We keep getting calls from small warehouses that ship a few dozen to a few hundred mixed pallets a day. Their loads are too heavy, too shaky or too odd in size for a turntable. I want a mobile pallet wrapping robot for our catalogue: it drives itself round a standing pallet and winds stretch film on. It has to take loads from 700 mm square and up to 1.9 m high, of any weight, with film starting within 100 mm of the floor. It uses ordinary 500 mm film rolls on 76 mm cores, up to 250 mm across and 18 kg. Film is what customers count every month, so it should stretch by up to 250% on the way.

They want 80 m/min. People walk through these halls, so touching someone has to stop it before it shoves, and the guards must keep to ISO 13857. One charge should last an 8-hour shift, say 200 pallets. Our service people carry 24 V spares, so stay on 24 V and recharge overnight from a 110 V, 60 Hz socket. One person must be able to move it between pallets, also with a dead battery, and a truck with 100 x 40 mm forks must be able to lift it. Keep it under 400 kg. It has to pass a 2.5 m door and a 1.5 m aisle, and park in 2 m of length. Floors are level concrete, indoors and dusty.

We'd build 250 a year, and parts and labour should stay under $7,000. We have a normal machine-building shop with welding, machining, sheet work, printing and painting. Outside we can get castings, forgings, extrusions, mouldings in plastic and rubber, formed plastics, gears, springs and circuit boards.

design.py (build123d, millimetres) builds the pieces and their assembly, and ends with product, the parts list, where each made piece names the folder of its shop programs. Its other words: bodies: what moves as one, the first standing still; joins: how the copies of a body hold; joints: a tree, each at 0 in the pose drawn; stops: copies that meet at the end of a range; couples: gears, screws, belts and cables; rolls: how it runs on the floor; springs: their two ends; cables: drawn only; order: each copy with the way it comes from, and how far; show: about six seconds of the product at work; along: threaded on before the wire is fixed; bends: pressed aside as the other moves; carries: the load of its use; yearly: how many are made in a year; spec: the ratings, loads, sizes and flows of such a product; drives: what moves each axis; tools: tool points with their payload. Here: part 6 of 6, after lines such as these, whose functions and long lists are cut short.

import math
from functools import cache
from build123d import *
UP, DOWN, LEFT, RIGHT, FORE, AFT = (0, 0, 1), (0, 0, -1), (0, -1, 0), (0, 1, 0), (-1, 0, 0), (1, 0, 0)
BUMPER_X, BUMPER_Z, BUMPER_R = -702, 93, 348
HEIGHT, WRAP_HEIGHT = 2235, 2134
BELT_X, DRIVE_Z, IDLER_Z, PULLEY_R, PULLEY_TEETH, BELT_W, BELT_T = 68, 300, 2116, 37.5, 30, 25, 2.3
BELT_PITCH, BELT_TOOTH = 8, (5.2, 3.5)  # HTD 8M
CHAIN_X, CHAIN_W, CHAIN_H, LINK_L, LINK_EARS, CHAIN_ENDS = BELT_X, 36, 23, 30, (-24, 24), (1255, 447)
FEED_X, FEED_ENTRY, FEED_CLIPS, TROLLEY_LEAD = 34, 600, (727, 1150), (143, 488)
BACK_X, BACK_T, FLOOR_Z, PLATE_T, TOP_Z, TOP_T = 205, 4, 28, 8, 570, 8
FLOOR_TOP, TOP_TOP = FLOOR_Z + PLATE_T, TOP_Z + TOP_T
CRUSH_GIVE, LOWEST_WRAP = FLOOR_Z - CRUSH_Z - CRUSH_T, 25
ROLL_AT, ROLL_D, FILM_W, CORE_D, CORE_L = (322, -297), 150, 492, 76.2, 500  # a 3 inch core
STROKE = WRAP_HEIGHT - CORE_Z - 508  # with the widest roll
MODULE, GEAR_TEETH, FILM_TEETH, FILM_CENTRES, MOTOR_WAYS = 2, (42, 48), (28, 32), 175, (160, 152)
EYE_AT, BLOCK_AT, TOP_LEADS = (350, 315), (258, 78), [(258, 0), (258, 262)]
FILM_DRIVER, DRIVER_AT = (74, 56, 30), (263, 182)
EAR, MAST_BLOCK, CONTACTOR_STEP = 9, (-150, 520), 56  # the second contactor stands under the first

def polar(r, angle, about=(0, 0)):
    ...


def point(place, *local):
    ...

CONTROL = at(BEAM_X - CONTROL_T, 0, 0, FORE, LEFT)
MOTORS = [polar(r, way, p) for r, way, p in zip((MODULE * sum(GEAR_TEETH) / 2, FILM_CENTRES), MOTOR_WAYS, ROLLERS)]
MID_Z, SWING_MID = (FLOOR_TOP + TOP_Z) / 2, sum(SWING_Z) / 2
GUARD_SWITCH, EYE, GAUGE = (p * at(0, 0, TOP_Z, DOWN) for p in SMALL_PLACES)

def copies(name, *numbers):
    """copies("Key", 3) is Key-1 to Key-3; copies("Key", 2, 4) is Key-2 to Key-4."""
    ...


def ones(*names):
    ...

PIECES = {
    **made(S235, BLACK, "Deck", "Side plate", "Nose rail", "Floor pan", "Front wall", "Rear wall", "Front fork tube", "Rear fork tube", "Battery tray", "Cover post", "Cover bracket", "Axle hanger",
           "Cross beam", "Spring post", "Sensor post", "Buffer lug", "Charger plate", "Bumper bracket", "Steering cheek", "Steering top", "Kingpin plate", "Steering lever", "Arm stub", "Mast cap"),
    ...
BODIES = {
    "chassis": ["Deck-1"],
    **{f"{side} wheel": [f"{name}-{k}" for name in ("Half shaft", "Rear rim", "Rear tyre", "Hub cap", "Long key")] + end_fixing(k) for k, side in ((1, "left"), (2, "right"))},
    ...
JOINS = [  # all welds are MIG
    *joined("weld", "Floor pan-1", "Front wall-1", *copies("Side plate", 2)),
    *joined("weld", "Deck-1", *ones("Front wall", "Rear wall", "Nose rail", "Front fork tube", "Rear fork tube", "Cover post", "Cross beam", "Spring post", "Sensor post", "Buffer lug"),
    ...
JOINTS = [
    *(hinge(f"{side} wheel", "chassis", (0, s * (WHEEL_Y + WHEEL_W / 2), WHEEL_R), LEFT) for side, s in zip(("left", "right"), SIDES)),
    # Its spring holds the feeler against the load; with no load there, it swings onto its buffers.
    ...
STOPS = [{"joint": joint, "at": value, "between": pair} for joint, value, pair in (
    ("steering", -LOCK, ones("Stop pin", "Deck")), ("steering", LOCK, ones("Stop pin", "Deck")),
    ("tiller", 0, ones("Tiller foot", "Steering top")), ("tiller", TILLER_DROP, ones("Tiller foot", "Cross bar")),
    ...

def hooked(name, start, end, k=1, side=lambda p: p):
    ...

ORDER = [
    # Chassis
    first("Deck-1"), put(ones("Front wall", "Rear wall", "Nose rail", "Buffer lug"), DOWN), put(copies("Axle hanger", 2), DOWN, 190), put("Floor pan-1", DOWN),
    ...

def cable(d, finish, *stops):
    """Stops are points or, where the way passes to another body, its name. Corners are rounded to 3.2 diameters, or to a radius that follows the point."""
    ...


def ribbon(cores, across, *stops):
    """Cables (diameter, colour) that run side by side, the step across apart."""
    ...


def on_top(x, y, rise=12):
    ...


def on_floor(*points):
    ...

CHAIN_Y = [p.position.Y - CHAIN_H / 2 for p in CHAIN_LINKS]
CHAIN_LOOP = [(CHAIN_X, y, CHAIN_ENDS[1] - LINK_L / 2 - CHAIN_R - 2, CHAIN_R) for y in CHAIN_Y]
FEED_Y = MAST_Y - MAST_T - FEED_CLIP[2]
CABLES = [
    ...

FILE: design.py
    *ribbon(((6, "red"), (8, "grey"), (6, "black")), (0, 7, 0), point(CONTROL, MAST_BLOCK[0], MAST_BLOCK[1] + 31, 35), point(CONTROL, MAST_BLOCK[0], FEED_ENTRY, 35), (FEED_X, -MAST_BLOCK[0], FEED_ENTRY),
            (FEED_X, FEED_Y, FEED_ENTRY), (FEED_X, FEED_Y, 1170), (23.5, CHAIN_Y[0], 1260), (23.5, CHAIN_Y[0], 1360), (CHAIN_X + 9, CHAIN_Y[0], 1360), (CHAIN_X + 9, CHAIN_Y[0], 1320), (CHAIN_X, CHAIN_Y[0], 1278),
            *CHAIN_LOOP, "carriage", (CHAIN_X, CHAIN_Y[1], TROLLEY_LEAD[1]),
            (TROLLEY_LEAD[0], CHAIN_Y[1], TROLLEY_LEAD[1]), (TROLLEY_LEAD[0], 0, TROLLEY_LEAD[1]), (*TOP_LEADS[0], TROLLEY_LEAD[1]), on_top(*TOP_LEADS[0], 36), on_top(BLOCK_AT[0], BLOCK_AT[1] - 31, 36)),
    *(cable(d, finish, "carriage", on_top(x, BLOCK_AT[1] + 34, 18), on_top(x, DRIVER_AT[1] - FILM_DRIVER[0] / 2, 18)) for d, finish, x in ((6, "red", 244), (6, "black", 252), (4, "blue", 268))),
    *(cable(10, "black", "carriage", on_top(x, DRIVER_AT[1] + FILM_DRIVER[0] / 2, 18), on_top(x, TOP_LEADS[1][1], 18), (x, TOP_LEADS[1][1], TOP_Z - 216), (*polar(28, way, motor), TOP_Z - 216))
      for x, motor, way in zip((252, 264), MOTORS, (110, 130))),
    cable(4, "yellow", "carriage", *on_floor((253, -75), (253, -62), (213, -62), (213, 240), (226, 256), (226, 271))),
    cable(4, "yellow", "carriage", *on_floor((566, 195), (566, 313), (455, 313), (430, 319), (340, 319), (290, 283), (253, 283))),
    cable(4, "yellow", "carriage", (253, 274, FLOOR_TOP + 9), (270, 274, FLOOR_TOP + 9), (270, 274, 200), (258, 272, 320), on_top(258, 272, 14), on_top(223, 272, 14), on_top(223, BLOCK_AT[1] + 24, 14), on_top(BLOCK_AT[0] - 19, BLOCK_AT[1] + 24, 14)),
    *(cable(3, "grey", "carriage", *start, on_top(217 - 4 * k, 288 + 4 * k), on_top(217 - 4 * k, BLOCK_AT[1] + 8 - 16 * k), on_top(BLOCK_AT[0] - 19, BLOCK_AT[1] + 8 - 16 * k))
      for k, start in enumerate(([point(GAUGE, 0), point(GAUGE, 0, 0, -TOP_T - 12)],
                                 [point(GUARD_SWITCH, 0), point(GUARD_SWITCH, 0, 0, -TOP_T - 12), on_top(520, 292)],
                                 [point(EYE, 0), point(EYE, 0, 0, -TOP_T - 12), on_top(310, 296)]))),
]

LIFT_MM = PULLEY_TEETH * BELT_PITCH / 360  # belt for a degree of the lift shaft

product = {
    "name": "Mobile pallet wrapping robot",
    "yearly": 250,
    "pieces": PIECES,
    "bodies": BODIES,
    "joins": JOINS,
    "joints": JOINTS,
    "stops": STOPS,
    "bends": [[name, "Feeler arm-1"] for name in copies("Buffer", 5, 6)],
    "couples": [
        {"follows": "lift shaft", "drive": "lift", "ratio": 1 / LIFT_MM, "between": ones("Lift pulley", "Belt clamp"), "belt": "Lift belt-1"},
        {"follows": "top idler", "drive": "lift shaft", "between": ones("Top idler", "Lift pulley"), "belt": "Lift belt-1"},
        {"follows": "slow motor", "drive": "slow roller", "ratio": -GEAR_TEETH[1] / GEAR_TEETH[0], "between": ones("Motor gear", "Roller gear")},
        {"follows": "fast motor", "drive": "fast roller", "between": ones("Motor pulley", "Roller pulley"), "belt": "Film belt-1"},
    ],
    "springs": [hooked("Steering spring", "steering", "chassis"), hooked("Tiller spring", "tiller", "steering"), hooked("Dancer spring", "dancer", "carriage"),
                hooked("Catch spring", "fall catch", "carriage"), hooked("Latch spring", "latch", "steering"), hooked("Bumper spring", "bumper", "chassis"),
                hooked("Brake spring", "carriage", "carriage"), hooked("Bumper spring", "bumper", "chassis", 2, lambda p: (p[0], -p[1], 2 * BUMPER_Z - p[2]))],
    "rolls": {"along": list(FORE), "wheels": [["left wheel", "Rear tyre-1"], ["right wheel", "Rear tyre-2"], ["left front wheel", "Front tyre-1"], ["right front wheel", "Front tyre-2"]]},
    # Wheels: one motor and brake, 1.68 N m x 32 x 0.85, shared by the differential, at 89 rpm = 80 m/min. Lift: 0.57 N m x 150 x 0.4 on a pitch radius of 38.2, at 3.2 m/min.
    # Rollers: 1.11 N m x 7 x 0.9 / 0.875, at 375 rpm = 82 m/min of film; the slow one runs at 100 to 25% of the fast one, for 0 to 300% of stretch.
    "drives": [
        *({"joint": f"{side} wheel", "with": f"{other} wheel", "by": ["Transaxle-1", f"Half shaft-{k}"], "rated": 22, "peak": 45, "speed": 534, "brake": True}
          for k, side, other in ((1, "left", "right"), (2, "right", "left"))),
        {"joint": "lift", "by": ones("Lift gearmotor", "Lift output"), "rated": 890, "peak": 1700, "speed": 53.3, "brake": True},
        *({"joint": f"{pace} roller", "by": [f"Film motor-{k}", f"Film motor shaft-{k}"], "rated": 8, "peak": 14, "speed": 2250} for k, pace in ((1, "slow"), (2, "fast"))),
    ],
    "tools": [{"on": "Roll spindle-1", "at": [*ROLL_AT, MID_Z], "payload_kg": 18}],
    "carries": [{"on": ["Drag disc-1"], "newtons": 180}],
    "cables": CABLES,
    "order": ORDER,
    "show": [
        {"move": {"lift": LOWEST_WRAP}, "seconds": 0.3},
        {"move": {"roll": 400, "fast roller": 720, "slow roller": 180, "film roll": 90, "feeler wheel": 160, "dancer": 15}, "seconds": 1.2, "steady": True},
        {"move": {"roll": 1100, "lift": STROKE, "steering": -25, "fast roller": 2160, "slow roller": 540, "film roll": 270, "feeler wheel": 440}, "seconds": 2.2, "steady": True},
        {"move": {"roll": 1800, "lift": LOWEST_WRAP, "steering": 0, "fast roller": 3600, "slow roller": 900, "film roll": 450, "feeler wheel": 720, "dancer": 0}, "seconds": 2.2, "steady": True},
        {"move": {"tiller": 45, "steering": 25}, "seconds": 1},
    ],
    "spec": {"size": [1753, 1168, HEIGHT], "grams": 320000 + 5800, "volts": 24, "watts": 700, "run_hours": 8},
}
